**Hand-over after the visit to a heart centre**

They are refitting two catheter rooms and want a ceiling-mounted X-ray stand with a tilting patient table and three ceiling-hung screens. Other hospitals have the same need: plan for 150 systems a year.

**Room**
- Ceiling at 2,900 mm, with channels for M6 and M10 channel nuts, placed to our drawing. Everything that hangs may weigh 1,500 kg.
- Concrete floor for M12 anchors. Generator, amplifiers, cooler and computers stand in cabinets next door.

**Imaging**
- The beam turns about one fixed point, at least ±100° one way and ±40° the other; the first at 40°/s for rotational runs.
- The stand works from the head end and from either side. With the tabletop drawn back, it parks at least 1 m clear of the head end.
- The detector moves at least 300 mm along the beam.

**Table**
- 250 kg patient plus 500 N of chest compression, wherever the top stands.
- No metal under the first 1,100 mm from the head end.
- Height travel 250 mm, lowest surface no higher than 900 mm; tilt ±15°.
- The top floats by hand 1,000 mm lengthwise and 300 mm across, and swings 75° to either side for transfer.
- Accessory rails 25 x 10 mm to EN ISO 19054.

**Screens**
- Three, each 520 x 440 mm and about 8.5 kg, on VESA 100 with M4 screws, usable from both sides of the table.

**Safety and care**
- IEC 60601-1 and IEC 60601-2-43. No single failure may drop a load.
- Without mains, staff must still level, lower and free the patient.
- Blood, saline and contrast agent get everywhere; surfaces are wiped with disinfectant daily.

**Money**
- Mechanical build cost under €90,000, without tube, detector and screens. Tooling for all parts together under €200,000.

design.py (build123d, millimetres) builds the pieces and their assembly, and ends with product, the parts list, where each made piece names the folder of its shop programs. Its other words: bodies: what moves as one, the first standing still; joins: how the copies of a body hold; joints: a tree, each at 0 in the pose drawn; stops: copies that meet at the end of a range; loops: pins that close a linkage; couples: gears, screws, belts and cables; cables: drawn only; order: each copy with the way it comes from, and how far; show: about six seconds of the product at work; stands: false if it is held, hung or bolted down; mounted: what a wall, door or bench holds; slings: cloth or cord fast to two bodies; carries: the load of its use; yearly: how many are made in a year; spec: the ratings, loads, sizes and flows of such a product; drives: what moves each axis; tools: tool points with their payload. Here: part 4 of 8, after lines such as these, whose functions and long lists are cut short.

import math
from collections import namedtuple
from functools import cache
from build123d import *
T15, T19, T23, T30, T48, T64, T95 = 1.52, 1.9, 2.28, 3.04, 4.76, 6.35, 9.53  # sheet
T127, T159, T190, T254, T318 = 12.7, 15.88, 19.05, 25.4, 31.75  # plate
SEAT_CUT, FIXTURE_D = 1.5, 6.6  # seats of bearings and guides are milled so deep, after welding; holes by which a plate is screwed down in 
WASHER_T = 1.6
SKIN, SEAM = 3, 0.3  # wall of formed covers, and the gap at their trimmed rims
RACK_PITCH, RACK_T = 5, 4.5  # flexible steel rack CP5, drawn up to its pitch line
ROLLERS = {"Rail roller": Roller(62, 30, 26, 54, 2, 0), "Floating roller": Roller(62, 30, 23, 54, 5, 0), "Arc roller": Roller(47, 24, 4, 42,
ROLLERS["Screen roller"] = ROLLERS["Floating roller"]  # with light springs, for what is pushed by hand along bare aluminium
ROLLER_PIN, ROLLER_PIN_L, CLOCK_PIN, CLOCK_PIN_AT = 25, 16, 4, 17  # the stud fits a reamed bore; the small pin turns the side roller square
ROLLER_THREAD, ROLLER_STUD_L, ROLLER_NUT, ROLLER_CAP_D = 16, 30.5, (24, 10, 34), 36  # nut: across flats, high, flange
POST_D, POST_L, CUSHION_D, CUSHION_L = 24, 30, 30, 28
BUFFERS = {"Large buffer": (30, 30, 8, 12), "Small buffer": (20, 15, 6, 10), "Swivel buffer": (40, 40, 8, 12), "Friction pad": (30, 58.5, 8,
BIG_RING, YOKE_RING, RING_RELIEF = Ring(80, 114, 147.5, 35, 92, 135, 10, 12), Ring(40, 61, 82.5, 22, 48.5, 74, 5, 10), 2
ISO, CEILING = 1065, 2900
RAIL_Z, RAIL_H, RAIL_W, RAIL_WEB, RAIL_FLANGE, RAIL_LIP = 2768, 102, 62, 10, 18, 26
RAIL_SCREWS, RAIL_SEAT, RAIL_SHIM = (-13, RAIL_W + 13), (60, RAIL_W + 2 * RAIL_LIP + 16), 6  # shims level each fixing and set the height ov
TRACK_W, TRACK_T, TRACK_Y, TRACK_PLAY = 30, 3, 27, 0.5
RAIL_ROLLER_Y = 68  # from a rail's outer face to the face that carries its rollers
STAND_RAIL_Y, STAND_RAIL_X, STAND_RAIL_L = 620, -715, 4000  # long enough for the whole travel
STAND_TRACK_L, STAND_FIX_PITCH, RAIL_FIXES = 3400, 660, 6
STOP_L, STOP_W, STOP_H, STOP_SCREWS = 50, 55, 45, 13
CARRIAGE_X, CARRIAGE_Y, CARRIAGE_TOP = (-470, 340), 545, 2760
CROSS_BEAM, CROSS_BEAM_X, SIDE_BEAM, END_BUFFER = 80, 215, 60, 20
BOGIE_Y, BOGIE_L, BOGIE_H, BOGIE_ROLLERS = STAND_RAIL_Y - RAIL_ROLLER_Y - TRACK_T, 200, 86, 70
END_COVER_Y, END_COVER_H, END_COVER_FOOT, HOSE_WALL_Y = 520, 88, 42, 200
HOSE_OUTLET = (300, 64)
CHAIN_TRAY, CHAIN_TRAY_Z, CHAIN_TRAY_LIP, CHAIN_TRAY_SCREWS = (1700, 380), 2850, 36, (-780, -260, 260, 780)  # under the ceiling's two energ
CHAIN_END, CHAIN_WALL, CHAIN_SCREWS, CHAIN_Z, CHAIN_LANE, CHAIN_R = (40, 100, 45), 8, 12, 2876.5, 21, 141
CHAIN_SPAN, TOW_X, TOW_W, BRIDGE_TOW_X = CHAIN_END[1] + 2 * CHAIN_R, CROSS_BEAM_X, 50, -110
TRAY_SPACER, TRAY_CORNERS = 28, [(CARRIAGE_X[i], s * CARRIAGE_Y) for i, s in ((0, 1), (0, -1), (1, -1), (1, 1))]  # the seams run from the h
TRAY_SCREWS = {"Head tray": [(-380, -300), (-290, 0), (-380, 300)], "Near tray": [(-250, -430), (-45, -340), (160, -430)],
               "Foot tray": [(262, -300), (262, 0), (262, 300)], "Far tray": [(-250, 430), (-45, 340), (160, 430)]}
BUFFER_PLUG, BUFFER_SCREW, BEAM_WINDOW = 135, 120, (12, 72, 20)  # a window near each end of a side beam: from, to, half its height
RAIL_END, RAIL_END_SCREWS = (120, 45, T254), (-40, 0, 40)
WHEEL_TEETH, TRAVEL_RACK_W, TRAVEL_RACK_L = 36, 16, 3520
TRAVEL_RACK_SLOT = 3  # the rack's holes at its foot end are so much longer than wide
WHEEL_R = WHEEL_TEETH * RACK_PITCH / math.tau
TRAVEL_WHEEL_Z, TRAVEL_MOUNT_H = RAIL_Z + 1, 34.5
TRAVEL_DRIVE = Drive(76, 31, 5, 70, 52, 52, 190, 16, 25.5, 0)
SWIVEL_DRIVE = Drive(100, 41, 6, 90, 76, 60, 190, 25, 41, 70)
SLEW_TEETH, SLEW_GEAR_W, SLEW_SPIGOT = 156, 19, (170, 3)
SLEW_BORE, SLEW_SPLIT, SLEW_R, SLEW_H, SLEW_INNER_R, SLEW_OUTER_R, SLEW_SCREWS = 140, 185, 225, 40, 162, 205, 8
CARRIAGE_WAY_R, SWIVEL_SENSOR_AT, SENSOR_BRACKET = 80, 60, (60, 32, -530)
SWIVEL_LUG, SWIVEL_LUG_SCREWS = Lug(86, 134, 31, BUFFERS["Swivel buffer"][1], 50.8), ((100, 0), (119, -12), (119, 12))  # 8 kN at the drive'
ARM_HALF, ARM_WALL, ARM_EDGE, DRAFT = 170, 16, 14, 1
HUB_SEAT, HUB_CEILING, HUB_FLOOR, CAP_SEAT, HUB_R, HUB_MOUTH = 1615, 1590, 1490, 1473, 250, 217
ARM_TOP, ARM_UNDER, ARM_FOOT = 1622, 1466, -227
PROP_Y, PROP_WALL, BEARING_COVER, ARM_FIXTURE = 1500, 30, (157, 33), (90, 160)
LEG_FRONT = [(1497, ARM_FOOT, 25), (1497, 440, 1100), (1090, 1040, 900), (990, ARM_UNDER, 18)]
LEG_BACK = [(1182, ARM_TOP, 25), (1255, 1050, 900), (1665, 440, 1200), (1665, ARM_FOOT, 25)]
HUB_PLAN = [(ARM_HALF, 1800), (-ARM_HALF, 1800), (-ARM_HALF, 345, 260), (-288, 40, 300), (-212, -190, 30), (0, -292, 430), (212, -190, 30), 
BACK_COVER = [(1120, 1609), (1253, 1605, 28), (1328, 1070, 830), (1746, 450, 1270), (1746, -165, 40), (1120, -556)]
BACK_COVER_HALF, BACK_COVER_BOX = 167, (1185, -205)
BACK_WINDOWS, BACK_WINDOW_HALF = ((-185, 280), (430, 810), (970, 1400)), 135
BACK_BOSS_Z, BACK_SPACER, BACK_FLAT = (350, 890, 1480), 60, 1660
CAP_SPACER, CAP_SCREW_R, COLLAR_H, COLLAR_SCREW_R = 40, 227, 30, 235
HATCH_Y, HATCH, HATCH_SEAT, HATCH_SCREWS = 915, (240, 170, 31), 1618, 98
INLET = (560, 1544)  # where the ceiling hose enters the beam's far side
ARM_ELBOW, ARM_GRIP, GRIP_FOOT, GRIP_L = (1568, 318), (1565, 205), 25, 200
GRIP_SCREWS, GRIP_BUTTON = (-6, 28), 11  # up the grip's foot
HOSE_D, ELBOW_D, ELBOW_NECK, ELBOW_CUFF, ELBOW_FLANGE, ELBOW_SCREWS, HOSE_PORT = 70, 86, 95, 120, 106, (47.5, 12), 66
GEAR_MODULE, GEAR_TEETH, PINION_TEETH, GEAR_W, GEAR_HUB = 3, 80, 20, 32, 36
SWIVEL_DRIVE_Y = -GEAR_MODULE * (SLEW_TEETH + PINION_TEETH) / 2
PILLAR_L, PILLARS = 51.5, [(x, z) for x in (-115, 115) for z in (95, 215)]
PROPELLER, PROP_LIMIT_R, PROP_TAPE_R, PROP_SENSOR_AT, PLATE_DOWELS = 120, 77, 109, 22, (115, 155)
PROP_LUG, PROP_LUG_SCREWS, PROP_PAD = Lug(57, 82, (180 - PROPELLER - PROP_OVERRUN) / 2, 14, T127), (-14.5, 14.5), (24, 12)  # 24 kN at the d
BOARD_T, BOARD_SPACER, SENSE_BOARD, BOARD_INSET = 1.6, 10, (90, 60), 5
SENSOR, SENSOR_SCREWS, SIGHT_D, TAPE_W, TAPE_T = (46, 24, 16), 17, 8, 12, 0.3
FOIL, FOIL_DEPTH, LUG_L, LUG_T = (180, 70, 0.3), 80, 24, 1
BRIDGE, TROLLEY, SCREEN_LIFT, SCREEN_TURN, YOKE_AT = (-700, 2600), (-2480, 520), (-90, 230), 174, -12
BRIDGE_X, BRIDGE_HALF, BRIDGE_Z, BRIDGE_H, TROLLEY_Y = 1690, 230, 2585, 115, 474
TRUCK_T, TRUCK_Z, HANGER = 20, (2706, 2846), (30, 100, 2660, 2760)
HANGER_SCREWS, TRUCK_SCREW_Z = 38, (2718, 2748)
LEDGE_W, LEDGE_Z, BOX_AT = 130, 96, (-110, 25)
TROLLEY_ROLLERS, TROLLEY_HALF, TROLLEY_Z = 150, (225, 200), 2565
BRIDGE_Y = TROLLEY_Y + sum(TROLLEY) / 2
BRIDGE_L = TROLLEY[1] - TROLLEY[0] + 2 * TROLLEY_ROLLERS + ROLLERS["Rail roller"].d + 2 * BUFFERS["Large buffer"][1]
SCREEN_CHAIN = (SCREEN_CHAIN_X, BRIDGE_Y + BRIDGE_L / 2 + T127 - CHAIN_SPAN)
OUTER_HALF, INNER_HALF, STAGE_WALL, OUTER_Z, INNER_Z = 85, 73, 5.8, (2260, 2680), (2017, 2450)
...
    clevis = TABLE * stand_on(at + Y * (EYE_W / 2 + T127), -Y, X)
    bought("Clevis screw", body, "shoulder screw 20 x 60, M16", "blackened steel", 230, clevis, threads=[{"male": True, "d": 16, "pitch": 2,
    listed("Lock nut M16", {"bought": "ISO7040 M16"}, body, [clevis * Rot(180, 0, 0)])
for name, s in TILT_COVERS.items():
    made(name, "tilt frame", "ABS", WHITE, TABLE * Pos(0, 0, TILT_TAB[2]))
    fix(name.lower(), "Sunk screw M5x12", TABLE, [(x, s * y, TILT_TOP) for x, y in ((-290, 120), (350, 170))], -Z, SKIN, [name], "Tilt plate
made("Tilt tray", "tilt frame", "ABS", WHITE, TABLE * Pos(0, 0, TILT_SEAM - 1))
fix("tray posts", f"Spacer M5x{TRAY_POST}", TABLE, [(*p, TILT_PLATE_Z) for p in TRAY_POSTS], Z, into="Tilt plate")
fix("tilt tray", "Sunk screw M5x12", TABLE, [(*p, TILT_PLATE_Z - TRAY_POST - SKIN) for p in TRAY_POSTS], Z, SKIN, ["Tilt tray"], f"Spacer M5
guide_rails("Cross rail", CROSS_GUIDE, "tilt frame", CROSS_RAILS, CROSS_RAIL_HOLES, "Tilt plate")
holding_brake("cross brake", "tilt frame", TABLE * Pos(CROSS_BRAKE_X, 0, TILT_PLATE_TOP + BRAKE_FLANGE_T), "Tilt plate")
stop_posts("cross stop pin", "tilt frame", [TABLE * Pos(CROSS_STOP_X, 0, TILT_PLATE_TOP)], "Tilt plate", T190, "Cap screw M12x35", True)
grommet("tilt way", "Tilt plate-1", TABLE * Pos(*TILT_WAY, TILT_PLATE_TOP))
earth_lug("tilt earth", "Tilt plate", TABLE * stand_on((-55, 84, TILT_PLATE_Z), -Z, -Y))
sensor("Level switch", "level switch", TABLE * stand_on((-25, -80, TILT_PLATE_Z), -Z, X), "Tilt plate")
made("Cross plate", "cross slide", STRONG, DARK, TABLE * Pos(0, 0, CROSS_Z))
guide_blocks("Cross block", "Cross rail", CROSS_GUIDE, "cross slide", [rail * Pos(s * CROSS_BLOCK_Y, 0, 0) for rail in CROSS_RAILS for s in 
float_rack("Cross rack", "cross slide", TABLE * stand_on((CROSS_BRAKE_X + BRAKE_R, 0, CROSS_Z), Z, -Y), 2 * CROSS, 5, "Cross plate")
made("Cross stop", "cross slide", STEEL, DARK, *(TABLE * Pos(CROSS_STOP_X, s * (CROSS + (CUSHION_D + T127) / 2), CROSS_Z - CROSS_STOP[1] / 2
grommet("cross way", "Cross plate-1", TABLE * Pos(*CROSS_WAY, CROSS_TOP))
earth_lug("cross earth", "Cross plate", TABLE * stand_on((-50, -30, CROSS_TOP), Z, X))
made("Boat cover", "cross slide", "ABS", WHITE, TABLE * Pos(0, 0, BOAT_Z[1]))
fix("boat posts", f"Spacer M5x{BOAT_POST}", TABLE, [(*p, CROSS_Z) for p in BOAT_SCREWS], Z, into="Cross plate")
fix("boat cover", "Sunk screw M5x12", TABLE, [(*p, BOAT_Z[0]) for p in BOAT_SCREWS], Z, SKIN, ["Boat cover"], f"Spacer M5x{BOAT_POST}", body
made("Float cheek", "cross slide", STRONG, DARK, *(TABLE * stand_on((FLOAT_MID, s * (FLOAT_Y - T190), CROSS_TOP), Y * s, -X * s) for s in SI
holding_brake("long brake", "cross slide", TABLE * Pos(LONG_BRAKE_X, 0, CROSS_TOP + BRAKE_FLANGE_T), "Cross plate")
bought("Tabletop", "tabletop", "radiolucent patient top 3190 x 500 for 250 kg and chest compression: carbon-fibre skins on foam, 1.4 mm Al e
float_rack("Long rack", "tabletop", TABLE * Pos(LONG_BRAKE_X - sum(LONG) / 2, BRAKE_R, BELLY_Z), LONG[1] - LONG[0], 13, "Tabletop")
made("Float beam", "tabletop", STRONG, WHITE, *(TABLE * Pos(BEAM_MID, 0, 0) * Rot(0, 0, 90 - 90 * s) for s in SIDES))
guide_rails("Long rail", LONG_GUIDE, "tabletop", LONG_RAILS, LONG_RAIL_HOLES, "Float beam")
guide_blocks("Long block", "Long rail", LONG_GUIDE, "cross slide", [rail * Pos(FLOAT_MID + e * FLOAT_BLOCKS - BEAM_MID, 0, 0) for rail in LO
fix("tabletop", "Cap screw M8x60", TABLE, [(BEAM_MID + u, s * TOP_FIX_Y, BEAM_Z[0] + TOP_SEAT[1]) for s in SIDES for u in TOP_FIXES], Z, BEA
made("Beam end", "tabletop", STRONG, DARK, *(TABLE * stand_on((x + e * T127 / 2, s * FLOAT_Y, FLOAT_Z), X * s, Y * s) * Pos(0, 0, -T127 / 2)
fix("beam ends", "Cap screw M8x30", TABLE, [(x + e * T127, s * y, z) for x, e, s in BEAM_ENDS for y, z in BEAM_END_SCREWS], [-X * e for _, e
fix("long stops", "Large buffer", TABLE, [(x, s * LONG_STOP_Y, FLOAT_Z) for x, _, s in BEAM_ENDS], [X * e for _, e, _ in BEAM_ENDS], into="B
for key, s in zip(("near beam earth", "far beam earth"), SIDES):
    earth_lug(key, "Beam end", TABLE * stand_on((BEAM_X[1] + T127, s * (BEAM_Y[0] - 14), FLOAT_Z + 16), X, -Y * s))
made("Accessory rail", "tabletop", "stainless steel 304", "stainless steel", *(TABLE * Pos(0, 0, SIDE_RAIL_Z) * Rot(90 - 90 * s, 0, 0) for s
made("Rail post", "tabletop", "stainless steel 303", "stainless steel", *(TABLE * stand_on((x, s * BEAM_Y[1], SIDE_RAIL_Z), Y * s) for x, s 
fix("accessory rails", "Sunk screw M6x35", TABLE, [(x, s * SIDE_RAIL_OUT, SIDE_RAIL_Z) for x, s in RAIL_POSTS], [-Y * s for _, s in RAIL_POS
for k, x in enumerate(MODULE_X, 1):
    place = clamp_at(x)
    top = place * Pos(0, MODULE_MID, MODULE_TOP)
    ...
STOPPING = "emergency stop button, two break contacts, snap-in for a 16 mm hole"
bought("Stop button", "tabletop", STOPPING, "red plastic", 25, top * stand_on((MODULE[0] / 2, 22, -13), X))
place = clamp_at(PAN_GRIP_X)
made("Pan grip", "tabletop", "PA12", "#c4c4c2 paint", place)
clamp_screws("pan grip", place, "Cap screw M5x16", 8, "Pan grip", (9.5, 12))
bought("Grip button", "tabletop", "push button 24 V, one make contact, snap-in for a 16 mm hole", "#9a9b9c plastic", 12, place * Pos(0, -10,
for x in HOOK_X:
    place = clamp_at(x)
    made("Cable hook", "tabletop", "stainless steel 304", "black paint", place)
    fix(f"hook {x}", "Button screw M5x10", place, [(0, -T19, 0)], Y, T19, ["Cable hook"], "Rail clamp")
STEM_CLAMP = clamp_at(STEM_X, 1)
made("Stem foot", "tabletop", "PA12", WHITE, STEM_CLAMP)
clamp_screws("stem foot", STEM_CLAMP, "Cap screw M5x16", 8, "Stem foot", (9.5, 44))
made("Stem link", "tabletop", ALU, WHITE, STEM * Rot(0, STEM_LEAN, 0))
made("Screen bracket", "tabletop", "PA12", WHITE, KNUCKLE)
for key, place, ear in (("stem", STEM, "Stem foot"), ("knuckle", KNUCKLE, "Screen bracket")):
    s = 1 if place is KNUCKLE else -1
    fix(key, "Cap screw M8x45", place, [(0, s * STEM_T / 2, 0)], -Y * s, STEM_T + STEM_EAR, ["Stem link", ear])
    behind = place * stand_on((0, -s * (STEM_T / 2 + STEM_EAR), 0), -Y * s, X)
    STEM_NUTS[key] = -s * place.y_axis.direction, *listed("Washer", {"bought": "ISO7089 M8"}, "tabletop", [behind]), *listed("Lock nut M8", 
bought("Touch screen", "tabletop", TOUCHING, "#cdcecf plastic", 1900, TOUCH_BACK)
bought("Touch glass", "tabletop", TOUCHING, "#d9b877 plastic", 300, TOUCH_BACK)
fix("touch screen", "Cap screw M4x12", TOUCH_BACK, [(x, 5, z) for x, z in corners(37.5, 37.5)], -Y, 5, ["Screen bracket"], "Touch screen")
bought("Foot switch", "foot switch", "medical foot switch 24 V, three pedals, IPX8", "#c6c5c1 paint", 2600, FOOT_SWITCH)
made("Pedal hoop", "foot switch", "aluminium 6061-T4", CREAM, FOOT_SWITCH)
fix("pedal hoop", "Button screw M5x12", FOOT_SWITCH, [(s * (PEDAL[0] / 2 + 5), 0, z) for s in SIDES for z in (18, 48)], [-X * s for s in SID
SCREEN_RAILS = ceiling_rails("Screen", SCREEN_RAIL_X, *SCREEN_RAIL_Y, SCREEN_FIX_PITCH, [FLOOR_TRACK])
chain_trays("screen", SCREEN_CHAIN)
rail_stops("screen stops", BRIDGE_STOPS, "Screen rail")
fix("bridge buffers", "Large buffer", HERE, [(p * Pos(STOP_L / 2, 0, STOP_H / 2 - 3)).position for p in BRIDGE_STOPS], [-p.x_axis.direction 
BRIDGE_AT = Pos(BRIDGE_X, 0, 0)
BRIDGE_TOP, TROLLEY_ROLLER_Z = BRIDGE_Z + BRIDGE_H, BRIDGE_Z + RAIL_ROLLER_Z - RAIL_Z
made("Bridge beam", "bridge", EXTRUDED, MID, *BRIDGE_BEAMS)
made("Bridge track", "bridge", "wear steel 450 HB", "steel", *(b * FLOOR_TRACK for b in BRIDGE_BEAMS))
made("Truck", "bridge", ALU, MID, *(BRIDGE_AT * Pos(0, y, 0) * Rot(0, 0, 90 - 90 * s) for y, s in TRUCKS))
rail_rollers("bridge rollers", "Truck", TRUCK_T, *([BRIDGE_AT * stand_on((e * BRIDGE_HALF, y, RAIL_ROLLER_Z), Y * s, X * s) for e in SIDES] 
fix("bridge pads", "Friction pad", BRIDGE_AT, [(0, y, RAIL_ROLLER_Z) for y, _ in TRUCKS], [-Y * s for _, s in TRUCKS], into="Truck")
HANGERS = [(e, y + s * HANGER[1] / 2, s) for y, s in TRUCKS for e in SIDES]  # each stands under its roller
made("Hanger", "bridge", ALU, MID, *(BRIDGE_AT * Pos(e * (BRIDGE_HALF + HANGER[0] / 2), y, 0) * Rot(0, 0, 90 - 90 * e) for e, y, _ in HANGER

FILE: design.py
fix("hangers to beams", "Cap screw M8x45", BRIDGE_AT, [(e * (BRIDGE_HALF + HANGER[0]), y + v * HANGER_SCREWS, BRIDGE_TOP - 17) for e, y, _ in HANGERS for v in SIDES], [-X * e for e, _, _ in HANGERS for _ in SIDES], HANGER[0], ["Hanger"], "Bridge beam")
fix("hangers to trucks", "Cap screw M10x40", BRIDGE_AT, [(e * (BRIDGE_HALF + HANGER[0] / 2), y - s * (HANGER[1] / 2 + TRUCK_T), z) for e, y, s in HANGERS for z in TRUCK_SCREW_Z], [Y * s for _, _, s in HANGERS for _ in SIDES], TRUCK_T, ["Truck"], "Hanger")
BRIDGE_ENDS = [BRIDGE_AT * stand_on((0, BRIDGE_Y + s * BRIDGE_L / 2, BRIDGE_Z), Y * s, -X * s) for s in SIDES]
made("Bridge end", "bridge", ALU, MID, *BRIDGE_ENDS)
fix("bridge ends", "Cap screw M6x25", HERE, [(p * Pos(e * (BRIDGE_HALF - u), v, T127)).position for p in BRIDGE_ENDS for e in SIDES for u, v in ((12, BRIDGE_H - 17), (52, 9))], [-Y * s for s in SIDES for _ in range(4)], T127, ["Bridge end"], "Bridge beam")
fix("trolley stops", "Large buffer", HERE, [(p * Pos(e * (BRIDGE_HALF - TRACK_Y), TROLLEY_ROLLER_Z - BRIDGE_Z, 0)).position for p in BRIDGE_ENDS for e in SIDES], [Y * s for s in SIDES for _ in SIDES], into="Bridge end")
bought("Cable box", "bridge", "junction box 90 x 100 x 90 with cable entries", "#8f9092 plastic", 220, BRIDGE_ENDS[1] * Pos(*BOX_AT, T127))
fix("cable box", "Cap screw M5x16", PLACES["Cable box"][0], [(s * 25, 30, 5) for s in SIDES], -Z, 5, ["Cable box"], "Bridge end")
grommet("bridge way", "Bridge end-2", BRIDGE_ENDS[1] * stand_on((*BOX_AT, 0), -Z))
earth_lug("bridge earth", "Bridge end", BRIDGE_ENDS[1] * stand_on((-20, 60, T127), Z, Y))
made("Bridge tow arm", "bridge", STEEL, MID, BRIDGE_ENDS[1] * Pos(-BRIDGE_TOW_X, 0, T127))
fix("bridge tow arm", "Cap screw M6x16", PLACES["Bridge tow arm"][0], [(*p, T64) for p in corners(30, 35, (0, BRIDGE_H / 2))], -Z, T64, ["Bridge tow arm"], "Bridge end")
chain_end("screen moving end", "bridge", stand_on((BRIDGE_X + BRIDGE_TOW_X, SCREEN_CHAIN[1] + CHAIN_SPAN, CHAIN_Z), -Y, X), "Bridge tow arm", T64)
LAMP_POST = BRIDGE_AT * Pos(-BRIDGE_HALF, LAMP_Y, 0)
made("Lamp post", "bridge", EXTRUDED, MID, LAMP_POST)
fix("lamp post", "Button screw M6x14", LAMP_POST, [(-3, s * 18, BRIDGE_TOP - 17) for s in SIDES], X, 3, ["Lamp post"], "Bridge beam")
made("Lamp box", "bridge", "PA12", MID, LAMP_POST * Pos(0, 0, LAMP_Z))
bought("Warning lamp", "bridge", "X-ray warning lamp 24 V 3 W, LED, snap-in for a 22 mm hole", "#d9c21f plastic", 40, LAMP_POST * stand_on((-15, 85, LAMP_Z), -Z))

TROLLEY_AT = BRIDGE_AT * Pos(0, TROLLEY_Y, 0)

TROLLEY_TOP, TROLLEY_X = TROLLEY_Z + T127, BRIDGE_HALF - RAIL_ROLLER_Y
made("Trolley plate", "trolley", ALU, MID, TROLLEY_AT * Pos(0, 0, TROLLEY_Z))
made("Trolley cheek", "trolley", ALU, MID, *(TROLLEY_AT * stand_on((s * (TROLLEY_X - T190), 0, TROLLEY_TOP), X * s, Y * s) for s in SIDES))
rail_rollers("trolley rollers", "Trolley cheek", T190, *([TROLLEY_AT * stand_on((s * TROLLEY_X, e * TROLLEY_ROLLERS, TROLLEY_ROLLER_Z), X * s, Y * s) for e in SIDES] for s in SIDES), sprung="Screen roller")
fix("trolley pads", "Friction pad", TROLLEY_AT, [(s * TROLLEY_X, 0, TROLLEY_ROLLER_Z) for s in SIDES], [-X * s for s in SIDES], into="Trolley cheek")

# ================================================================ screen suspension: column and yoke
AROUND = [Vector(polar(1, 90 * k)) for k in range(4)]
made("Outer stage", "trolley", EXTRUDED, "#dcdddf paint", TROLLEY_AT)
made("Stage lid", "trolley", ALU, MID, TROLLEY_AT * Pos(0, 0, OUTER_Z[1]))
grommet("lid way", "Stage lid-1", TROLLEY_AT * Pos(*LID_WAY, OUTER_Z[1] + T127))
earth_lug("trolley earth", "Stage lid", TROLLEY_AT * stand_on((-55, -45, OUTER_Z[1] + T127), Z, Y))
made("Stage collar", "trolley", SHEET_ALU, "black paint", TROLLEY_AT * Pos(0, 0, OUTER_Z[0] - T64))
made("Fixed pad", "trolley", "acetal (POM)", "black plastic", *(TROLLEY_AT * stand_on(way * (OUTER_HALF - STAGE_WALL - PAD_T) + Z * (OUTER_Z[0] + STAGE_COLLAR_H / 2), way, Z) for way in AROUND))

fix("fixed pads", "Sunk screw M4x10", HERE, [(p * Pos(0, s * PAD_SCREWS, PAD_T + STAGE_WALL)).position for p in PLACES["Fixed pad"] for s in SIDES], [-way for way in AROUND for _ in SIDES], STAGE_WALL, ["Outer stage"], "Fixed pad")
made("Inner stage", "inner stage", EXTRUDED, "#dcdddf paint", TROLLEY_AT)
made("Moving pad", "inner stage", "acetal (POM)", "black plastic", *(TROLLEY_AT * stand_on(way * INNER_HALF + Z * (INNER_Z[1] - SLIDER_H / 2), way, Z) for way in AROUND))
fix("moving pads", "Sunk screw M4x10", HERE, [(p * Pos(0, s * PAD_SCREWS, PAD_T - 0.5)).position for p in PLACES["Moving pad"] for s in SIDES], [-way for way in AROUND for _ in SIDES], PAD_T - 0.5, ["Moving pad"], "Inner stage")
made("Stage foot", "inner stage", ALU, WHITE, TROLLEY_AT * Pos(0, 0, FOOT_Z))
bought("Cable bush", "inner stage", f"smooth flanged nylon bush {FOOT_BUSH_BORE} x {FOOT_WAY_D} x 19", "black plastic", 0, TROLLEY_AT * Pos(*FOOT_WAY, INNER_Z[0]), material="PA6")
earth_lug("stage earth", "Stage foot", TROLLEY_AT * stand_on((32, 10, INNER_Z[0]), Z, -Y))
RAISING = "linear actuator 24 V 2.5 kN, stroke 320, self-locking lead screw with safety nut and limit switches"
bought("Screen actuator", "trolley", RAISING, "#2b2d30 paint", 3200, TROLLEY_AT * Pos(0, 0, OUTER_Z[1]))
bought("Actuator rod", "inner stage", RAISING, "steel", 800, TROLLEY_AT * Pos(0, 0, INNER_Z[0]))
fix("screen actuator", "Sunk screw M6x25", TROLLEY_AT, [(*p, OUTER_Z[1] + T127) for p in corners(22, 22)], -Z, T127, ["Stage lid"], "Screen actuator")
fix("actuator rod", "Sunk screw M10x40", TROLLEY_AT, [(0, 0, FOOT_Z)], Z, T190, ["Stage foot"], "Actuator rod")
made("Turn stop", "inner stage", STRONG, "zinc steel", TROLLEY_AT * Pos(0, 0, TURN_STOP_Z))
made("Ring spacer", "inner stage", "steel DC01", "zinc steel", TROLLEY_AT * Pos(0, 0, TURN_STOP_Z - T19))  # it holds the stop's nose clear of the outer ring

YOKE = TROLLEY_AT * Rot(0, 0, YOKE_AT)
TURNING = "sealed crossed-roller ring 80 x 165 x 22, preloaded to 2 N m of friction"
bought("Yoke inner ring", "inner stage", TURNING, "steel", 1100, TROLLEY_AT * Pos(0, 0, YOKE_TOP))
bought("Yoke outer ring", "yoke", TURNING, "steel", 1500, YOKE * Pos(0, 0, YOKE_TOP))
YOKE_UNDER = YOKE_TOP - T127
made("Yoke plate", "yoke", ALU, WHITE, YOKE * Pos(0, 0, YOKE_UNDER))
fix("yoke inner", "Cap screw M5x45", TROLLEY_AT, [(*p, YOKE_TOP) for p in circle_of(YOKE_RING.inner_r, YOKE_RING.count)], Z, FOOT_Z - YOKE_TOP, ["Yoke inner ring", "Ring spacer", "Turn stop"], "Stage foot")
fix("yoke outer", "Cap screw M5x25", YOKE, [(*p, YOKE_TOP + 16.5) for p in circle_of(YOKE_RING.outer_r, YOKE_RING.count)], -Z, 16.5, ["Yoke outer ring"], "Yoke plate", seat=(9.5, 6))
earth_lug("yoke earth", "Yoke plate", YOKE * stand_on((-125, 60, YOKE_UNDER), -Z, X))
made("Yoke stop", "yoke", ALU, WHITE, YOKE * Pos(0, 0, YOKE_TOP + YOKE_STOP_H / 2))
made("Yoke cover", "yoke", "ABS", WHITE, *(YOKE * Pos(0, 0, YOKE_TOP + YOKE_SPACER + SKIN - HEAD_COVER[2]) * Rot(0, 0, 90 + 90 * s) * Pos(0, -SEAM, 0) for s in SIDES))  # two halves, which come off round the column
fix("yoke cover spacers", f"Spacer M4x{YOKE_SPACER}", YOKE, [(*p, YOKE_TOP) for p in HEAD_SCREWS], -Z, into="Yoke plate")
fix("yoke cover", "Sunk screw M4x10", YOKE, [(*p, YOKE_TOP + YOKE_SPACER + SKIN) for p in HEAD_SCREWS], -Z, SKIN, ["Yoke cover"], f"Spacer M4x{YOKE_SPACER}", body="yoke")
YOKE_MID = sum(YOKE_Y) / 2
made("Yoke post", "yoke", EXTRUDED, WHITE, YOKE * Pos(0, YOKE_MID, 0))
made("Post cove", "yoke", EXTRUDED, WHITE, YOKE * stand_on((0, YOKE_Y[0], YOKE_UNDER), X, -Y))
TERMINAL_BOX = YOKE * stand_on((POST_WALL - POST_HALF, YOKE_MID, TERMINALS_Z), X, Y)
bought("Terminal box", "yoke", "distribution box 230 V 10 A with keyed plugs for three screens, and for the 24 V and stop lines", "#8f9092 plastic", 180, TERMINAL_BOX)
fix("terminal box", "Button screw M4x12", TERMINAL_BOX, [(*p, -POST_WALL) for p in corners(*TERMINAL_SCREWS)], Z, POST_WALL, ["Yoke post"], "Terminal box")
for name, what, (x, z), hole in (("Lift rocker", "rocker switch 24 V, up-off-down, momentary", ROCKER_AT, 20), ("Pilot lamp", "LED pilot lamp 24 V", PILOT_AT, 12)):
    bought(name, "yoke", f"{what}, snap-in for a {hole} mm hole", "black plastic", 10, YOKE * stand_on((x, YOKE_Y[0], z), -Y, X))
    bored("Yoke post", PLACES[name][0], hole, POST_WALL + 1)
for key, s in zip(("left arm way", "right arm way"), SIDES):
    grommet(key, "Yoke post-1", YOKE * stand_on((s * POST_HALF, YOKE_MID, VESA_Z), X * s))
made("Post lid", "yoke", SHEET_ALU, WHITE, YOKE * Pos(0, YOKE_MID, POST_FOOT - T30))
POST_PORTS = corners(POST_HALF - 9, POST_RIB)
fix("post lid", "Sunk screw M4x16", PLACES["Post lid"][0], [(*p, 0) for p in POST_PORTS], Z, T30, ["Post lid"], "Yoke post")
made("Yoke arm", "yoke", SHEET_ALU, WHITE, *(YOKE * Pos(0, YOKE_MID, VESA_Z) * Rot(0, 90 - 90 * s, 0) for s in SIDES))
made("Arm back", "yoke", SHEET_ALU, WHITE, *(p * Plane.XZ.offset(YOKE_MID - YOKE_Y[1] - T15).location for p in PLACES["Yoke arm"]))
BACK_PLATE_SCREWS = [(s * x, YOKE_Y[1] + T15, z) for s in SIDES for x in (POST_HALF + 40, YOKE_END - 40) for z in (YOKE_Z[0] + 18, YOKE_Z[1] - 18)]
fix("arm backs", "Tapping screw 4.2x9.5", YOKE, BACK_PLATE_SCREWS, -Y, T15, ["Arm back"], "Yoke arm")
made("Arm cap", "yoke", SHEET_ALU, WHITE, *(YOKE * Plane.YZ.offset(x).location for x in (-YOKE_END - T30, YOKE_END)))
STOP_AT = (95, YOKE_Z[1] - 35)
bought("Stop button", "yoke", STOPPING, "red plastic", 25, *(YOKE * stand_on((s * (YOKE_END + T30), *STOP_AT), X * s) for s in SIDES))
made("Handrail", "yoke", "aluminium 6061-T4", CREAM, YOKE * Pos(0, HANDRAIL_Y, 0))
made("Handrail stay", "yoke", "aluminium 6061-T4", CREAM, *(YOKE * Pos(0, 0, STAY_Z) * Rot(0, 90 - 90 * s, 0) for s in SIDES))
SHOWING = "medical LCD screen 230 V 60 W, VESA 100"
SCREENS = [YOKE * Pos(k * (SCREEN[0] + 2), YOKE_Y[0], SCREEN_Z) for k in (-1, 0, 1)]
bought("Screen", "yoke", SHOWING, "#45474b plastic", 7500, *SCREENS)
bought("Screen glass", "yoke", SHOWING, "#6a6a6a plastic", 900, *SCREENS)
for key, places, wall, through in (("middle screen", SCREENS[1:2], POST_WALL, "Yoke post"), ("outer screens", SCREENS[::2], T23, "Yoke arm")):
    fix(key, "Cap screw M4x12", HERE, [(p * Pos(x, wall, z)).position for p in places for x, z in corners(VESA / 2, VESA / 2, (0, VESA_Z - SCREEN_Z))], -YOKE.y_axis.direction, wall, [through], "Screen")

# ================================================================ standard parts
@cache
def make_screw(name):
    kind, d, length = screw_of(name)
    tip = [(0, -length), (d / 2 - min(0.12 * d, 0.6), -length), (d / 2, min(0.12 * d, 0.6) - length)]
    if kind in ("Cap screw", "Ceiling screw"):
        r, top = {3: 5.5, 4: 7, 5: 8.5, 6: 10, 8: 13, 10: 16, 12: 18}[d] / 2, d
        head, key = [(d / 2, 0), (r, 0), (r, 0.9 * d), (r - 0.1 * d, d)], 0.8 * d
    elif kind == "Button screw":
        r, top = {3: 5.7, 4: 7.6, 5: 9.5, 6: 10.5}[d] / 2, 0.55 * d
        head, key = [(d / 2, 0), (r, 0), (r, 0.08 * d), (0.9 * r, 0.22 * d), (0.41 * r, top)], 0.6 * d
    elif kind == "Tapping screw":
        r, top = 0.95 * d, 0.83 * d
        tip, head, key = [(0, -length), (0.1 * d, -length), (d / 2, 0.8 * d - length)], [(d / 2, 0), (r, 0), (r, 0.48 * d), (0.65 * r, top)], 0.6 * d
    elif kind == "Thumb screw":
        top, head, key = 5, [(d / 2, 0), (2 * d, 0), (2 * d, 5)], 0.5 * d
    else:
        top, head, key = 0, [(d / 2, -0.62 * d), (1.12 * d, 0)], 0.62 * d
    with BuildPart() as p:
        revolve(Plane.XZ * outline([*tip, *head, (0, top)]), Axis.Z)
        with BuildSketch(Plane.XY.offset(top)):
            RegularPolygon(key / 2, 6, major_radius=False)
        extrude(amount=-0.55 * top if top else -0.44 * d, mode=Mode.SUBTRACT)
    return p.part


@cache
def make_spacer(name):
    _, d, stud = screw_of(name)
    with BuildPart() as p:
        with BuildSketch():
            RegularPolygon({3: 5.5, 4: 7, 5: 8, 6: 10}[d] / 2, 6, major_radius=False)
        extrude(amount=float(name.split("x")[-1]))
        add(rod(d / 2, (0, 0, 0), -Z, stud))
        screw_holes(name)
    return p.part


def make_insert(d, length):
    with BuildPart() as p:
        extrude(disc(d / 2 + 0.5).cut(disc(d / 2)).face(), length, dir=-Z)
    return p.part


@cache
def make_roller(name):
    d, ring, shoulder, collar, tip, offset = ROLLERS[name]
    face, pin, thread = shoulder + ring, ROLLER_PIN / 2 - 0.01, ROLLER_THREAD / 2
    with BuildPart() as p:
        revolve(Plane.XZ * outline([(0, -ROLLER_STUD_L), (thread - 0.6, -ROLLER_STUD_L), (thread, 0.6 - ROLLER_STUD_L), (thread, -ROLLER_PIN_L), (pin - 1, -ROLLER_PIN_L), (pin, 1 - ROLLER_PIN_L),
                                    (pin, 0), (collar / 2, 0), (collar / 2, shoulder), (0, shoulder)]), Axis.Z)
        revolve(Pos(0, offset) * (Plane.XZ * outline([(0, shoulder), (d / 2 - 1, shoulder), (d / 2, shoulder + 1), (d / 2, face - 1), (d / 2 - 1, face), (0, face)])), Axis((0, offset, 0), Z))
        add(rod(CLOCK_PIN / 2, (CLOCK_PIN_AT, 0, 0), -Z, 7))
        add(rod(0.2 * d, (0, -0.1 * d, face + tip - 0.2 * d), Y, 0.2 * d))  # the side roller
        with BuildSketch(Plane.XY.offset(-ROLLER_STUD_L)):
            RegularPolygon(4, 6, major_radius=False)  # for the setting key
        extrude(amount=8, mode=Mode.SUBTRACT)
    return p.part


def make_roller_nut():
    flats, high, flange = ROLLER_NUT
    with BuildPart() as p:
        with BuildSketch():
            RegularPolygon(flats / 2, 6, major_radius=False)
        extrude(amount=high)
        add(rod(flange / 2, (0, 0, 0), Z, 3))
        add(rod(ROLLER_THREAD / 2, (0, 0, 0), Z, high), mode=Mode.SUBTRACT)
    return p.part


def make_roller_cap():
    r = ROLLER_CAP_D / 2 + 0.2
    with BuildPart() as p:
        revolve(Plane.XZ * outline([(0, 0), (r, 0), (r, -7), (r - 0.5, -8), (r - 1.5, -8), (r - 1.5, -1.2), (0, -1.2)]), Axis.Z)
    return p.part


@cache
def make_dowel_pin(name):
    d, length = (float(v) for v in name.split()[-1].split("x"))
    with BuildPart() as p:
        add(rod(d / 2, (0, 0, 0), Z, length))
        chamfer(p.edges().filter_by(GeomType.CIRCLE), 0.08 * d)
    return p.part


def make_code_ring(r):
    with BuildPart() as p:
        extrude(disc(r + TAPE_W / 2).cut(disc(r - TAPE_W / 2)).face(), TAPE_T, dir=Z)
    return p.part


@cache
def make_buffer(name):
    across_d, high, stud, stud_l = BUFFERS[name]
    with BuildPart() as p:
        revolve(Plane.XZ * outline([(0, -stud_l), (stud / 2, -stud_l), (stud / 2, 0), (across_d / 2, 0), (across_d / 2, high, 2), (0, high)]), Axis.Z)
    return p.part


def make_stop_post():
    with BuildPart() as p:
        bar({"type": "round", "d": POST_D}, 0, POST_L)
        screw_holes("Stop post")
    return p.part


def stop_lug(name, lug):
    with BuildPart() as p:
        plate(lug_outline(lug), lug.high)
        screw_holes(name)
    return p.part


def make_swivel_stop():
    return stop_lug("Swivel stop", SWIVEL_LUG)


def make_propeller_stop():
    return stop_lug("Propeller stop", PROP_LUG)


def make_stop_pad():
    wide, high = PROP_PAD
    with BuildPart() as p:
        extrude(outline(oblong(-high / 2, high / 2, -wide / 2, wide / 2)), PROP_LUG.cushion)
    return p.part


def make_stop_cushion():
    with BuildPart() as p:
        extrude(disc(CUSHION_D / 2).cut(disc(POST_D / 2 - 0.2)).face(), CUSHION_L, dir=Z)
    return p.part


def make_grommet(hole):
    r = hole / 2
    with BuildPart() as p:
        revolve(Plane.XZ * outline([(r - 3.5, -7), (r - 1, -7), (r + 0.2, -5), (r + 0.2, 0), (r + 3.5, 0), (r + 3.5, 3, 2), (r - 3.5, 3, 2)]), Axis.Z)
    return p.part


def make_earth_lug():
    with BuildPart() as p:
        extrude(disc(6).fuse(outline(oblong(0, LUG_L - 8, -3, 3))).face(), LUG_T, dir=Z)
        add(rod(2.7, (LUG_L - 12, 0, 3), X, 12))
        screw_holes("Earth lug")
    return p.part


def make_washer():
    with BuildPart() as p:
        extrude(disc(8).cut(disc(4.2)).face(), WASHER_T, dir=Z)
    return p.part


def make_lock_nut(d):
    flats, high, collar = {8: (13, 6.8, 9.2), 16: (24, 14.8, 19.6)}[d]
    with BuildPart() as p:
        with BuildSketch():
            RegularPolygon(flats / 2, 6, major_radius=False)
        extrude(amount=high)
        add(Solid.make_cone(0.47 * flats, 0.4 * flats, collar - high, Plane.XY.offset(high)))
        add(rod(d / 2, (0, 0, 0), Z, collar), mode=Mode.SUBTRACT)
    return p.part


def make_gearmotor(name, drive):
    """Right-angle head on z, its shaft's face at z = 0; motor, brake and encoder along x."""
    mid, start, m = drive.high / 2 + 1 + 3 * (drive.high > 60) * bool(drive.flange), drive.flange / 2 + 8 if drive.flange else drive.head / 2, drive.motor / 2
    with BuildPart() as p:
        add(rod(drive.head / 2, (0, 0, 0), Z, drive.high))
        half = (drive.flange or drive.head) / 2
        extrude(outline(oblong(-half, half, -half, half, 6)), 8 if drive.flange else drive.high)  # a flange, or a cube that is screwed by its side
        motor = Plane.YZ.shift_origin((0, 0, mid))
        add(rod(0.8 * m, (0, 0, mid), X, start + 1))
        add(prism(outline(oblong(-m, m, -m, m, 7)), start, start + 0.55 * (drive.long - start), motor))
        add(rod(m - 2, (start, 0, mid), X, 0.82 * (drive.long - start)))  # brake
        add(rod(m - 6, (start, 0, mid), X, drive.long - start))  # encoder
        if drive.spigot:
            revolve(Plane.XZ * outline([(0, -3), (drive.spigot / 2 - 0.52, -3), (drive.spigot / 2 - 0.02, -2.5), (drive.spigot / 2 - 0.02, 0), (0, 0)]), Axis.Z)
        add([rod(8, (drive.long - back, 0, mid), Y, m + 10) for back in (14, 42)])  # keyed sockets for power and encoder
        add(rod(drive.shaft / 2 + 0.05, (0, 0, -3), Z, 13), mode=Mode.SUBTRACT)
        add(rod(drive.shaft / 2 + 6.05, (0, 0, 9.95), Z, 20.1), mode=Mode.SUBTRACT)
        screw_holes(f"{name} gearmotor")
    return p.part


def make_output_shaft(drive):
    with BuildPart() as p:
        extrude(Pos(0, 0, -drive.reach) * keyed(drive.shaft), drive.reach - 4, dir=Z)
        add(rod(drive.shaft / 2, (0, 0, -4), Z, 14))
        add(rod(drive.shaft / 2 + 6, (0, 0, 10), Z, 20))
    return p.part


def make_belt_wheel(teeth, pitch, width, bore):
    with BuildPart() as p:
        extrude(outline(belt_wheel(teeth, pitch)), width)
        add([rod(teeth * pitch / math.tau + 2.5, (0, 0, z), Z, 1) for z in (-1, width)])  # flanges
        extrude(Pos(0, 0, -1) * keyed(bore + 0.03, True), width + 2, dir=Z, mode=Mode.SUBTRACT)  # keyed, and held by retaining compound
    return p.part


def make_pinion(teeth, width, bore):
    """A bought pinion, drawn to its pitch circle."""
    with BuildPart() as p:
        extrude(disc(teeth * RACK_PITCH / math.tau - 0.1), width)
        extrude(keyed(bore + 0.03, True), width, dir=Z, mode=Mode.SUBTRACT)  # keyed, and held by retaining compound
    return p.part


def make_belt_loop(big, small, pitch, apart, width, t):
    with BuildPart() as p:
        extrude(belt_loop(big * pitch / math.tau - 0.05, small * pitch / math.tau - 0.05, apart, t), width, dir=Z)
    return p.part


def raceway(split, z, play):
    """The line between a bearing's two rings, with the vee in which its rollers run."""
    return [(split + play, z - 7), (split + play + 6, z), (split + play, z + 7)]


@cache
def make_ring(name, ring, inner):
    with BuildPart() as p:
        if inner:
            half = [(ring.bore, 0), (ring.split, 0), *raceway(ring.split, ring.width / 2, 0), (ring.split, ring.width), (ring.bore, ring.width)]
        else:
            half = [(ring.split + 0.08, 0), *raceway(ring.split, ring.width / 2, 0.08), (ring.split + 0.08, ring.width), (ring.outside, ring.width), (ring.outside, 0)]
        revolve(Plane.XZ * outline(half), Axis.Z)
        screw_holes(name)
    return p.part


def rail_section(guide, play=0):
    w, h = guide.rail_w / 2 + play, guide.rail_h + play
    return outline(mirrored([(w, 0), (w, 0.3 * h), (w - 2.5, 0.45 * h), (w - 2.5, 0.6 * h), (w, 0.75 * h), (w, h - 1), (w - 1, h)]))


@cache
def make_guide_rail(name, guide, length):
    with BuildPart() as p:
        extrude(Plane.YZ * rail_section(guide), length / 2, both=True)
        screw_holes(name)
    return p.part


@cache
def make_guide_block(name, guide):
    w = guide.block_w / 2
    with BuildPart() as p:
        extrude(Plane.YZ * outline(oblong(-w, w, guide.under, guide.height)), 0.35 * guide.block_l, both=True)
        extrude(Plane.YZ * outline(oblong(1 - w, w - 1, guide.under, guide.height - 1, 2)), guide.block_l / 2, both=True)  # end caps with wipers
        extrude(Plane.YZ * rail_section(guide, 0.04), guide.block_l, both=True, mode=Mode.SUBTRACT)
        screw_holes(name)
    return p.part


@cache
def make_sensor(name):
    with BuildPart() as p:
        extrude(outline(oblong(-SENSOR[0] / 2, SENSOR[0] / 2, -SENSOR[1] / 2, SENSOR[1] / 2, 3)), SENSOR[2])
        add(rod(5, (0, 0, SENSOR[2] - 3), Z, 3), mode=Mode.SUBTRACT)  # keyed socket
        if name != "Level switch":
            add(rod(SIGHT_D / 2 - 0.5, (0, 0, 0), Z, 1), mode=Mode.SUBTRACT)  # lens
        screw_holes(name)
    return p.part


@cache
def make_board(size):
    with BuildPart() as p:
        extrude(outline(oblong(-size[0] / 2, size[0] / 2, -size[1] / 2, size[1] / 2)), BOARD_T)
        add([rod(1.6, (*at, 0), Z, BOARD_T) for at in board_holes(size)], mode=Mode.SUBTRACT)
    return p.part


# ================================================================ ceiling rails and carriage
def flat_bar(w, h):
    return {"type": "rect", "w": w, "h": h}


def box_tube(w, h, wall):
    return {"type": "box", "w": w, "h": h, "wall": wall, "r": 2 * wall}


def profile(rim, *voids):
    return {"type": "polygon", "outline": rim, "holes": list(voids)}


def trough(lining=0):
    """The rollers' channel, with a rebate for the track on its floor; a lined one has room for tracks on roof and web too."""
    edge, low = TRACK_Y + lining + TRACK_W / 2 + 0.1, RAIL_FLANGE - TRACK_T
    return [(RAIL_W, RAIL_FLANGE), (edge, RAIL_FLANGE), (edge, low), (RAIL_WEB, low), (RAIL_WEB, RAIL_ROOF + lining), (RAIL_W, RAIL_ROOF + lining)]


def ceiling_rail(name, length, lining=0):
    top, lip = RAIL_H, RAIL_H - 10
    rim = [(0, 0, 2), (RAIL_W, 0), *trough(lining), (RAIL_W, lip), (RAIL_W + RAIL_LIP, lip), (RAIL_W + RAIL_LIP, top), (-RAIL_LIP, top), (-RAIL_LIP, lip), (0, lip)]
    with BuildPart() as p:
        bar(profile(rim), -length / 2, length / 2, Plane.YZ)
        break_ends(Axis.X)
        screw_holes(name)
    return p.part


def make_stand_rail():
    return ceiling_rail("Stand rail", STAND_RAIL_L, TRACK_T)


def rail_track(length):
    with BuildPart() as p:
        bar(flat_bar(TRACK_W, TRACK_T), -length / 2, length / 2, Plane.YZ)
    return p.part


def make_stand_track():
    return rail_track(STAND_TRACK_L)


def make_rail_spacer():
    high, (long, wide) = CEILING - RAIL_Z - RAIL_H - RAIL_SHIM, RAIL_SEAT
    with BuildPart() as p:
        bar(flat_bar(high, long), -wide / 2, wide / 2, facing((0, 0, high / 2), Y, Z))
        screw_holes("Rail spacer")
    return p.part


def make_rail_shim():
    long, wide = RAIL_SEAT
    with BuildPart() as p:
        extrude(outline(oblong(-long / 2, long / 2, -wide / 2, wide / 2)), RAIL_SHIM)
        screw_holes("Rail shim")
    return p.part


def make_rail_stop():
    with BuildPart() as p:
        bar(flat_bar(STOP_W, STOP_H), -STOP_L / 2, STOP_L / 2, facing((0, 0, STOP_H / 2), X, Y))
        screw_holes("Rail stop")
    return p.part


def make_rail_end():
    with BuildPart() as p:
        bar(flat_bar(*RAIL_END[1:]), -RAIL_END[0] / 2, RAIL_END[0] / 2, facing((0, 0, RAIL_END[2] / 2), X, Y))
        screw_holes("Rail end")
    return p.part


def make_travel_rack():
    with BuildPart() as p:
        add(block(-TRAVEL_RACK_L / 2, TRAVEL_RACK_L / 2, -RACK_T, 0, -TRAVEL_RACK_W / 2, TRAVEL_RACK_W / 2))
        screw_holes("Travel rack")
        for fixing, at, way in screws_at("Travel rack"):
            if at.X > 0:
                sunk_slot(facing(at, way, X), screw_of(fixing.screw).d, TRAVEL_RACK_SLOT, RACK_T)
    return p.part


def make_carriage_plate():
    with BuildPart() as p:
        with BuildSketch(mode=Mode.PRIVATE) as blank:
            add(outline(oblong(*CARRIAGE_X, -CARRIAGE_Y, CARRIAGE_Y)))
            Circle(CARRIAGE_WAY_R, mode=Mode.SUBTRACT)  # cable way
            add(disc(SWIVEL_DRIVE.spigot / 2 - 3, (0, SWIVEL_DRIVE_Y)), mode=Mode.SUBTRACT)
        plate(blank.sketch.face(), T159)
        break_edges(T159)
        under = facing((0, 0, 0), -Z, X)
        pocket(disc(SLEW_SPLIT + 0.05).cut(disc(SLEW_BORE - 4)).face(), under, SEAT_CUT)  # seat and pilot of the slewing ring
        window(disc(SWIVEL_DRIVE.spigot / 2 + 0.01, (0, -SWIVEL_DRIVE_Y)), under, T159)  # in the same set-up, so that the gears' centres hold
        fixture(T159, *corners(130, 350))
        screw_holes("Carriage plate")
    return p.part


def make_cross_beam():
    with BuildPart() as p:
        bar(box_tube(CROSS_BEAM, CROSS_BEAM, 5), T190 - BOGIE_Y, BOGIE_Y - T190, facing((0, 0, 0), Y, Z))
        holes(drilled((-CROSS_BEAM / 2, -150, 0), X, 22, CROSS_BEAM + 2))  # cable way and vent
    return p.part


def make_side_beam():
    half, (near, far, high) = CARRIAGE_X[1] - CARRIAGE_MID, BEAM_WINDOW
    with BuildPart() as p:
        bar(box_tube(SIDE_BEAM, SIDE_BEAM, 4), -half, half, Plane.YZ)
        for s in SIDES:
            pocket(outline(oblong(s * (half - far), s * (half - near), -high, high, 5)), facing((0, -SIDE_BEAM / 2, 0), -Y, X), 5)
        screw_holes("Side beam")
    return p.part


def make_end_buffer():
    half, (near, far, high) = SIDE_BEAM / 2, BEAM_WINDOW
    with BuildPart() as p:
        extrude(outline(oblong(4 - half, half - 4, 4 - half, half - 4, 4)), BUFFER_PLUG, dir=-Z)
        add(block(-half, half, -high, high, -far, -near), mode=Mode.SUBTRACT)
        extrude(outline(oblong(-half, half, -half, half, 8)), 4)
        revolve(Plane.XZ * outline([(0, 4), (22, 4), (20, END_BUFFER, 5), (0, END_BUFFER)]), Axis.Z)
        screw_holes("End buffer")
    return p.part


def make_bogie_plate():
    with BuildPart() as p:
        plate(outline([(-BOGIE_L / 2, 0), (BOGIE_L / 2, 0), (BOGIE_L / 2, BOGIE_H, 20), (-BOGIE_L / 2, BOGIE_H, 20)]), T190)
        screw_holes("Bogie plate")
    return p.part


def make_travel_mount():
    half = TRAVEL_DRIVE.flange / 2 + 4
    with BuildPart() as p:
        folded([(-64, 0), (-64, TRAVEL_MOUNT_H - T64, 6.5), (half - 2, TRAVEL_MOUNT_H - T64)], T64, -half, half, Plane.YZ)
        window(disc(WHEEL_R + 2), Plane.XY.offset(TRAVEL_MOUNT_H), T64)
        screw_holes("Travel mount")
    return p.part


def end_cover(name, end):
    with BuildPart() as p:
        folded([(END_COVER_FOOT, T19), (T19, T19, 3), (T19, END_COVER_H)], T19, -END_COVER_Y, end, Plane.XZ)
        break_edges(T19)
        screw_holes(name)
    return p.part


def make_head_cover():
    return end_cover("Head cover", END_COVER_Y)


def make_foot_cover():
    return end_cover("Foot cover", HOSE_WALL_Y - 1)


def make_hose_wall():
    y, z = HOSE_OUTLET
    with BuildPart() as p:
        folded([(END_COVER_FOOT, T48), (T48, T48, 8), (T48, z + ELBOW_FLANGE / 2 + 2)], T48, HOSE_WALL_Y, END_COVER_Y, Plane.XZ)
        break_edges(T48)
        window(disc(HOSE_PORT / 2), facing((0, -y, z), -X), T48)
        screw_holes("Hose wall")
    return p.part


def make_ceiling_socket():
    with BuildPart() as p:
        extrude(outline(oblong(-70, 70, -62, 62, 6)), 4)
        extrude(outline(oblong(-55, 55, -52, 52, 10)), 48)
    return p.part


def make_chain_tray():
    (long, wide), high = CHAIN_TRAY, CEILING - CHAIN_TRAY_Z - T30
    with BuildPart() as p:
        folded([(-CHAIN_TRAY_LIP - T30, high), (-T30, high, 4.5), (-T30, 0, 4.5 + T30), (wide - 4, 0)], T30, -long / 2, long / 2, Plane.YZ)
        break_edges(T30)
        screw_holes("Chain tray")
    return p.part


def make_chain_end():
    long, wide, high = CHAIN_END
    with BuildPart() as p:
        extrude(Plane.YZ * outline(oblong(-high / 2, high / 2, 0, wide, 4), oblong(2 - high / 2, high / 2 - 2, CHAIN_WALL, wide - CHAIN_WALL, 3)), long / 2, both=True)
        screw_holes("Chain end")
    return p.part


def make_tow_arm():
    high = CEILING - CARRIAGE_TOP - CROSS_BEAM - 6
    with BuildPart() as p:
        plate(outline([(-TOW_W / 2, 0), (TOW_W / 2, 0), (TOW_W / 2, high, 6), (-TOW_W / 2, high, 6)]), T64)
        screw_holes("Tow arm")
    return p.part


def make_sensor_bracket():
    long, high, _ = SENSOR_BRACKET
    with BuildPart() as p:
        plate(outline([(-long / 2, 0), (long / 2, 0), (long / 2, high, 5), (-long / 2, high, 5)]), T64)
        screw_holes("Sensor bracket")
    return p.part


def make_travel_tape():
    with BuildPart() as p:
        add(block(-TRAVEL_RACK_L / 2, TRAVEL_RACK_L / 2, 0, TAPE_T, -TAPE_W / 2, TAPE_W / 2))
    return p.part


def carriage_tray(name):
    depth, k = TRAY_SPACER + SKIN, list(TRAY_SCREWS).index(name)
    wedge = inset([(0, 0), *((1.2 * u, 1.2 * v) for u, v in (TRAY_CORNERS[k], TRAY_CORNERS[(k + 1) % 4]))], SEAM)
    with BuildPart() as p:
        formed(tub(oblong(*CARRIAGE_X, 1 - CARRIAGE_Y, CARRIAGE_Y - 1, 65), depth - SEAM, 55, 12), facing((0, 0, -SEAM), -Z, X))
        window(outline(oblong(-800, 800, -800, 800)).cut(outline(wedge).cut(disc(SLEW_R + 7))).face(), Plane.XY, depth + 0.5)
        screw_holes(name)
    return p.part


def make_head_tray():
    return carriage_tray("Head tray")


def make_near_tray():
    return carriage_tray("Near tray")


def make_far_tray():
    return carriage_tray("Far tray")


def make_foot_tray():
    return carriage_tray("Foot tray")


# ================================================================ swivel and L-arm
def make_slewing_ring(name, inner):
    with BuildPart() as p:
        if inner:
            half = [(SLEW_BORE, 5), (SLEW_SPLIT, 5), *raceway(SLEW_SPLIT, SLEW_H / 2, 0), (SLEW_SPLIT, SLEW_TOP), (SLEW_BORE, SLEW_TOP)]
        else:
            half = [(SLEW_SPLIT + 0.08, 0), *raceway(SLEW_SPLIT, SLEW_H / 2, 0.08), (SLEW_SPLIT + 0.08, SLEW_H + SLEW_GEAR_W), (SLEW_R, SLEW_H + SLEW_GEAR_W), (SLEW_R, 0)]
        revolve(Plane.XZ * outline(half), Axis.Z)
        if not inner:
            extrude(Pos(0, 0, SLEW_H) * Rot(0, 0, 180 / SLEW_TEETH) * involute(GEAR_MODULE, SLEW_TEETH, 0.15).cut(disc(SLEW_R - 5)).face(), SLEW_GEAR_W, dir=Z)
        screw_holes(name)
    return p.part

def arm_body():
    """The L-arm's skin: its side view, drafted from the middle, within the plan of hub and beam."""
    side = [(-400, ARM_UNDER), (-400, ARM_TOP), *LEG_BACK, *LEG_FRONT]
    half = tapered(side, 300, DRAFT, Plane.YZ) & prism(outline(HUB_PLAN), ARM_FOOT - 50, ARM_TOP + 50)
    half = half.solid()
    rim = path(HUB_PLAN, True)
    edges = [e for e in half.edges() if (e @ 0.5).X > 1 and all(rim.distance_to(((e @ t).X, (e @ t).Y, 0)) < 0.01 for t in (0.2, 0.5, 0.8))]
    half = half.fillet(ARM_EDGE, [e for e in edges if abs((e % 0.5).Z) < 0.999 or (e @ 0.5).Y > 900])
    return half.fuse(half.mirror(Plane.YZ)).solid(), side


def hose_port(at, out, wall):
    """The core print that opens a casting's wall behind a hose fitting."""
    return Solid.make_cone(HOSE_PORT / 2 + 1, HOSE_PORT / 2, wall + 20, facing(Vector(at) - out * (wall + 1), out))


def make_l_arm():
    body, side = arm_body()
    room = prism(outline(inset(side, ARM_WALL + 2)), -300, 300, Plane.YZ) & prism(outline(inset(HUB_PLAN, ARM_WALL)), ARM_FOOT, ARM_TOP)
    room = room.cut(block(-300, 300, -300, 300, HUB_CEILING - 2, ARM_TOP), block(-300, 300, -300, 300, ARM_UNDER, HUB_FLOOR))
    room = room.cut(block(-300, 300, 1400, PROP_Y + PROP_WALL + 2, ARM_FOOT, 260)).solid()  # the thick wall behind the propeller bearing
    for at, way in BACK_BOSSES:
        body = body.fuse(Solid.make_cone(14, 20, 28, facing(at, way))).solid()
    behind = drafted([*shifted(LEG_BACK, -45), *shifted(LEG_BACK, 50)[::-1]], BACK_WINDOW_HALF)
    prints = [(behind & drafted(oblong(1000, 1900, low, high, 20), BACK_WINDOW_HALF)).solid() for low, high in BACK_WINDOWS]
    prints += [rod(HUB_MOUTH, (0, 0, ARM_UNDER - 50), Z, 100), rod(70, (0, 0, ARM_TOP + 50), -Z, 100), rod(62, (0, HATCH_Y, ARM_TOP + 50), -Z, 100)]
    prints += [rod(BIG_RING.split + 6, (0, PROP_Y - 60, 0), Y, 120), *(hose_port((s * ARM_HALF, *at), X * s, ARM_WALL) for s, at in zip(SIDES, (ARM_ELBOW, INLET)))]
    prints.append(drafted(oblong(PROP_Y + 8, 1710, ARM_FOOT - 40, 190), ARM_HALF - 5).cut(block(-200, 200, 1400, BACK_FLAT, ARM_FOOT + 3, 300)).solid())  # leaves two flats to stand on in the mill
    with BuildPart() as p:
        casting(body, room, prints)
        top, under = Plane.XY.offset(ARM_TOP + 1), facing((0, 0, ARM_UNDER - 1), -Z)
        for r0, r1, rise in ((SLEW_SPIGOT[0] - 6, SLEW_SPLIT + 6, SLEW_SPIGOT[1]), (SLEW_SPLIT, HUB_R + 1, 0), (50, SLEW_SPIGOT[0], 0)):  # the seat leaves a spigot for the slewing ring
            pocket(disc(r1).cut(disc(r0)).face(), top, ARM_TOP + 1 - HUB_SEAT - rise)
        pocket(outline(oblong(-HATCH[0] / 2 - 1, HATCH[0] / 2 + 1, HATCH_Y - HATCH[1] / 2 - 1, HATCH_Y + HATCH[1] / 2 + 1, 16)), top, ARM_TOP + 1 - HATCH_SEAT)
        pocket(disc(HUB_R + 1).cut(disc(HUB_MOUTH - 20)).face(), under, CAP_SEAT - ARM_UNDER + 1)
        pocket(disc(BIG_RING.outside + 0.1).cut(disc(BIG_RING.split - 10)).face(), facing((0, PROP_Y - 8, 0), -Y), 8)
        seats([((x, PROP_Y + PROP_WALL, z), Y) for x, z in (*PILLARS, *((s * PLATE_DOWELS[0], PLATE_DOWELS[1]) for s in SIDES))], 25, 4)
        holes(*(drilled((x, PROP_Y - 4, z), Y, 6.6, PROP_WALL + 8) for x, z in corners(*ARM_FIXTURE)))  # hold it while the bearing's seat is milled
        screw_holes("L-arm")
    return p.part


def dish(depth, draft, edge, rim=HUB_R):
    """A round cover, as tub."""

    def body(wall, over):
        slope = math.tan(math.radians(draft))
        r = rim - wall / math.cos(math.radians(draft))
        return Solid.revolve(Plane.XZ * outline([(0, -over), (r + over * slope, -over), (r - (depth - wall) * slope, depth - wall, edge - wall), (0, depth - wall)]), 360, Axis.Z)

    return body


def make_hub_collar():
    with BuildPart() as p:
        formed(dish(COLLAR_H, 3, 7), facing((0, 0, COLLAR_H), -Z))
        window(disc(SLEW_R + 2), facing((0, 0, 0), -Z), SKIN)
        screw_holes("Hub collar")
    return p.part


def make_hub_cap():
    with BuildPart() as p:
        formed(dish(CAP_SPACER + SKIN - SEAM, 4, 14), facing((0, 0, -SEAM), -Z))
        screw_holes("Hub cap")
    return p.part


def make_top_hatch():
    x, y, high = HATCH[0] / 2, HATCH[1] / 2, HATCH[2]
    with BuildPart() as p:
        formed(tub(oblong(-x, x, -y, y, 16), high - SEAM, 3, 6), Plane.XY.offset(SEAM))
        screw_holes("Top hatch")
    return p.part


def make_back_cover():
    front, low = BACK_COVER_BOX
    body = hump([(-p[1], p[0] - front, *p[2:]) for p in BACK_COVER], (-BACK_COVER_HALF, BACK_COVER_HALF), 1.2, 18)
    rim = shifted([(front - 2, 1700), (front - 2, 1612, 300), *LEG_BACK[1:3], (LEG_BACK[3][0], low - 40)], 1)
    before = [*rim, (front - 40, low - 40), (front - 40, 1700)]
    with BuildPart() as p:
        formed(body, facing((0, front, 0), X, -Z), Y, block(-200, 200, front, 1800, low, 1700))
        window(outline(before), Plane.YZ.offset(BACK_COVER_HALF + 1), 30)
        window(outline([(-p[0], *p[1:]) for p in before]), facing((-BACK_COVER_HALF - 1, 0, 0), -X, -Y), 30)
        screw_holes("Back cover")
    return p.part


def make_release_grip():
    side = [(-42, 0, 5), (-42, GRIP_FOOT, 6), (24, GRIP_FOOT, 40), (75, 54, 90), (GRIP_L, 58, 6), (GRIP_L, 40, 6), (82, 37, 70), (38, 14, 12), (38, 0, 5)]
    with BuildPart() as p:
        casting(drafted(side, 18, 4))
        holes(tapped((0, -GRIP_BUTTON, GRIP_FOOT + 1), -Z, 12, GRIP_FOOT))
        screw_holes("Release grip")
    return p.part
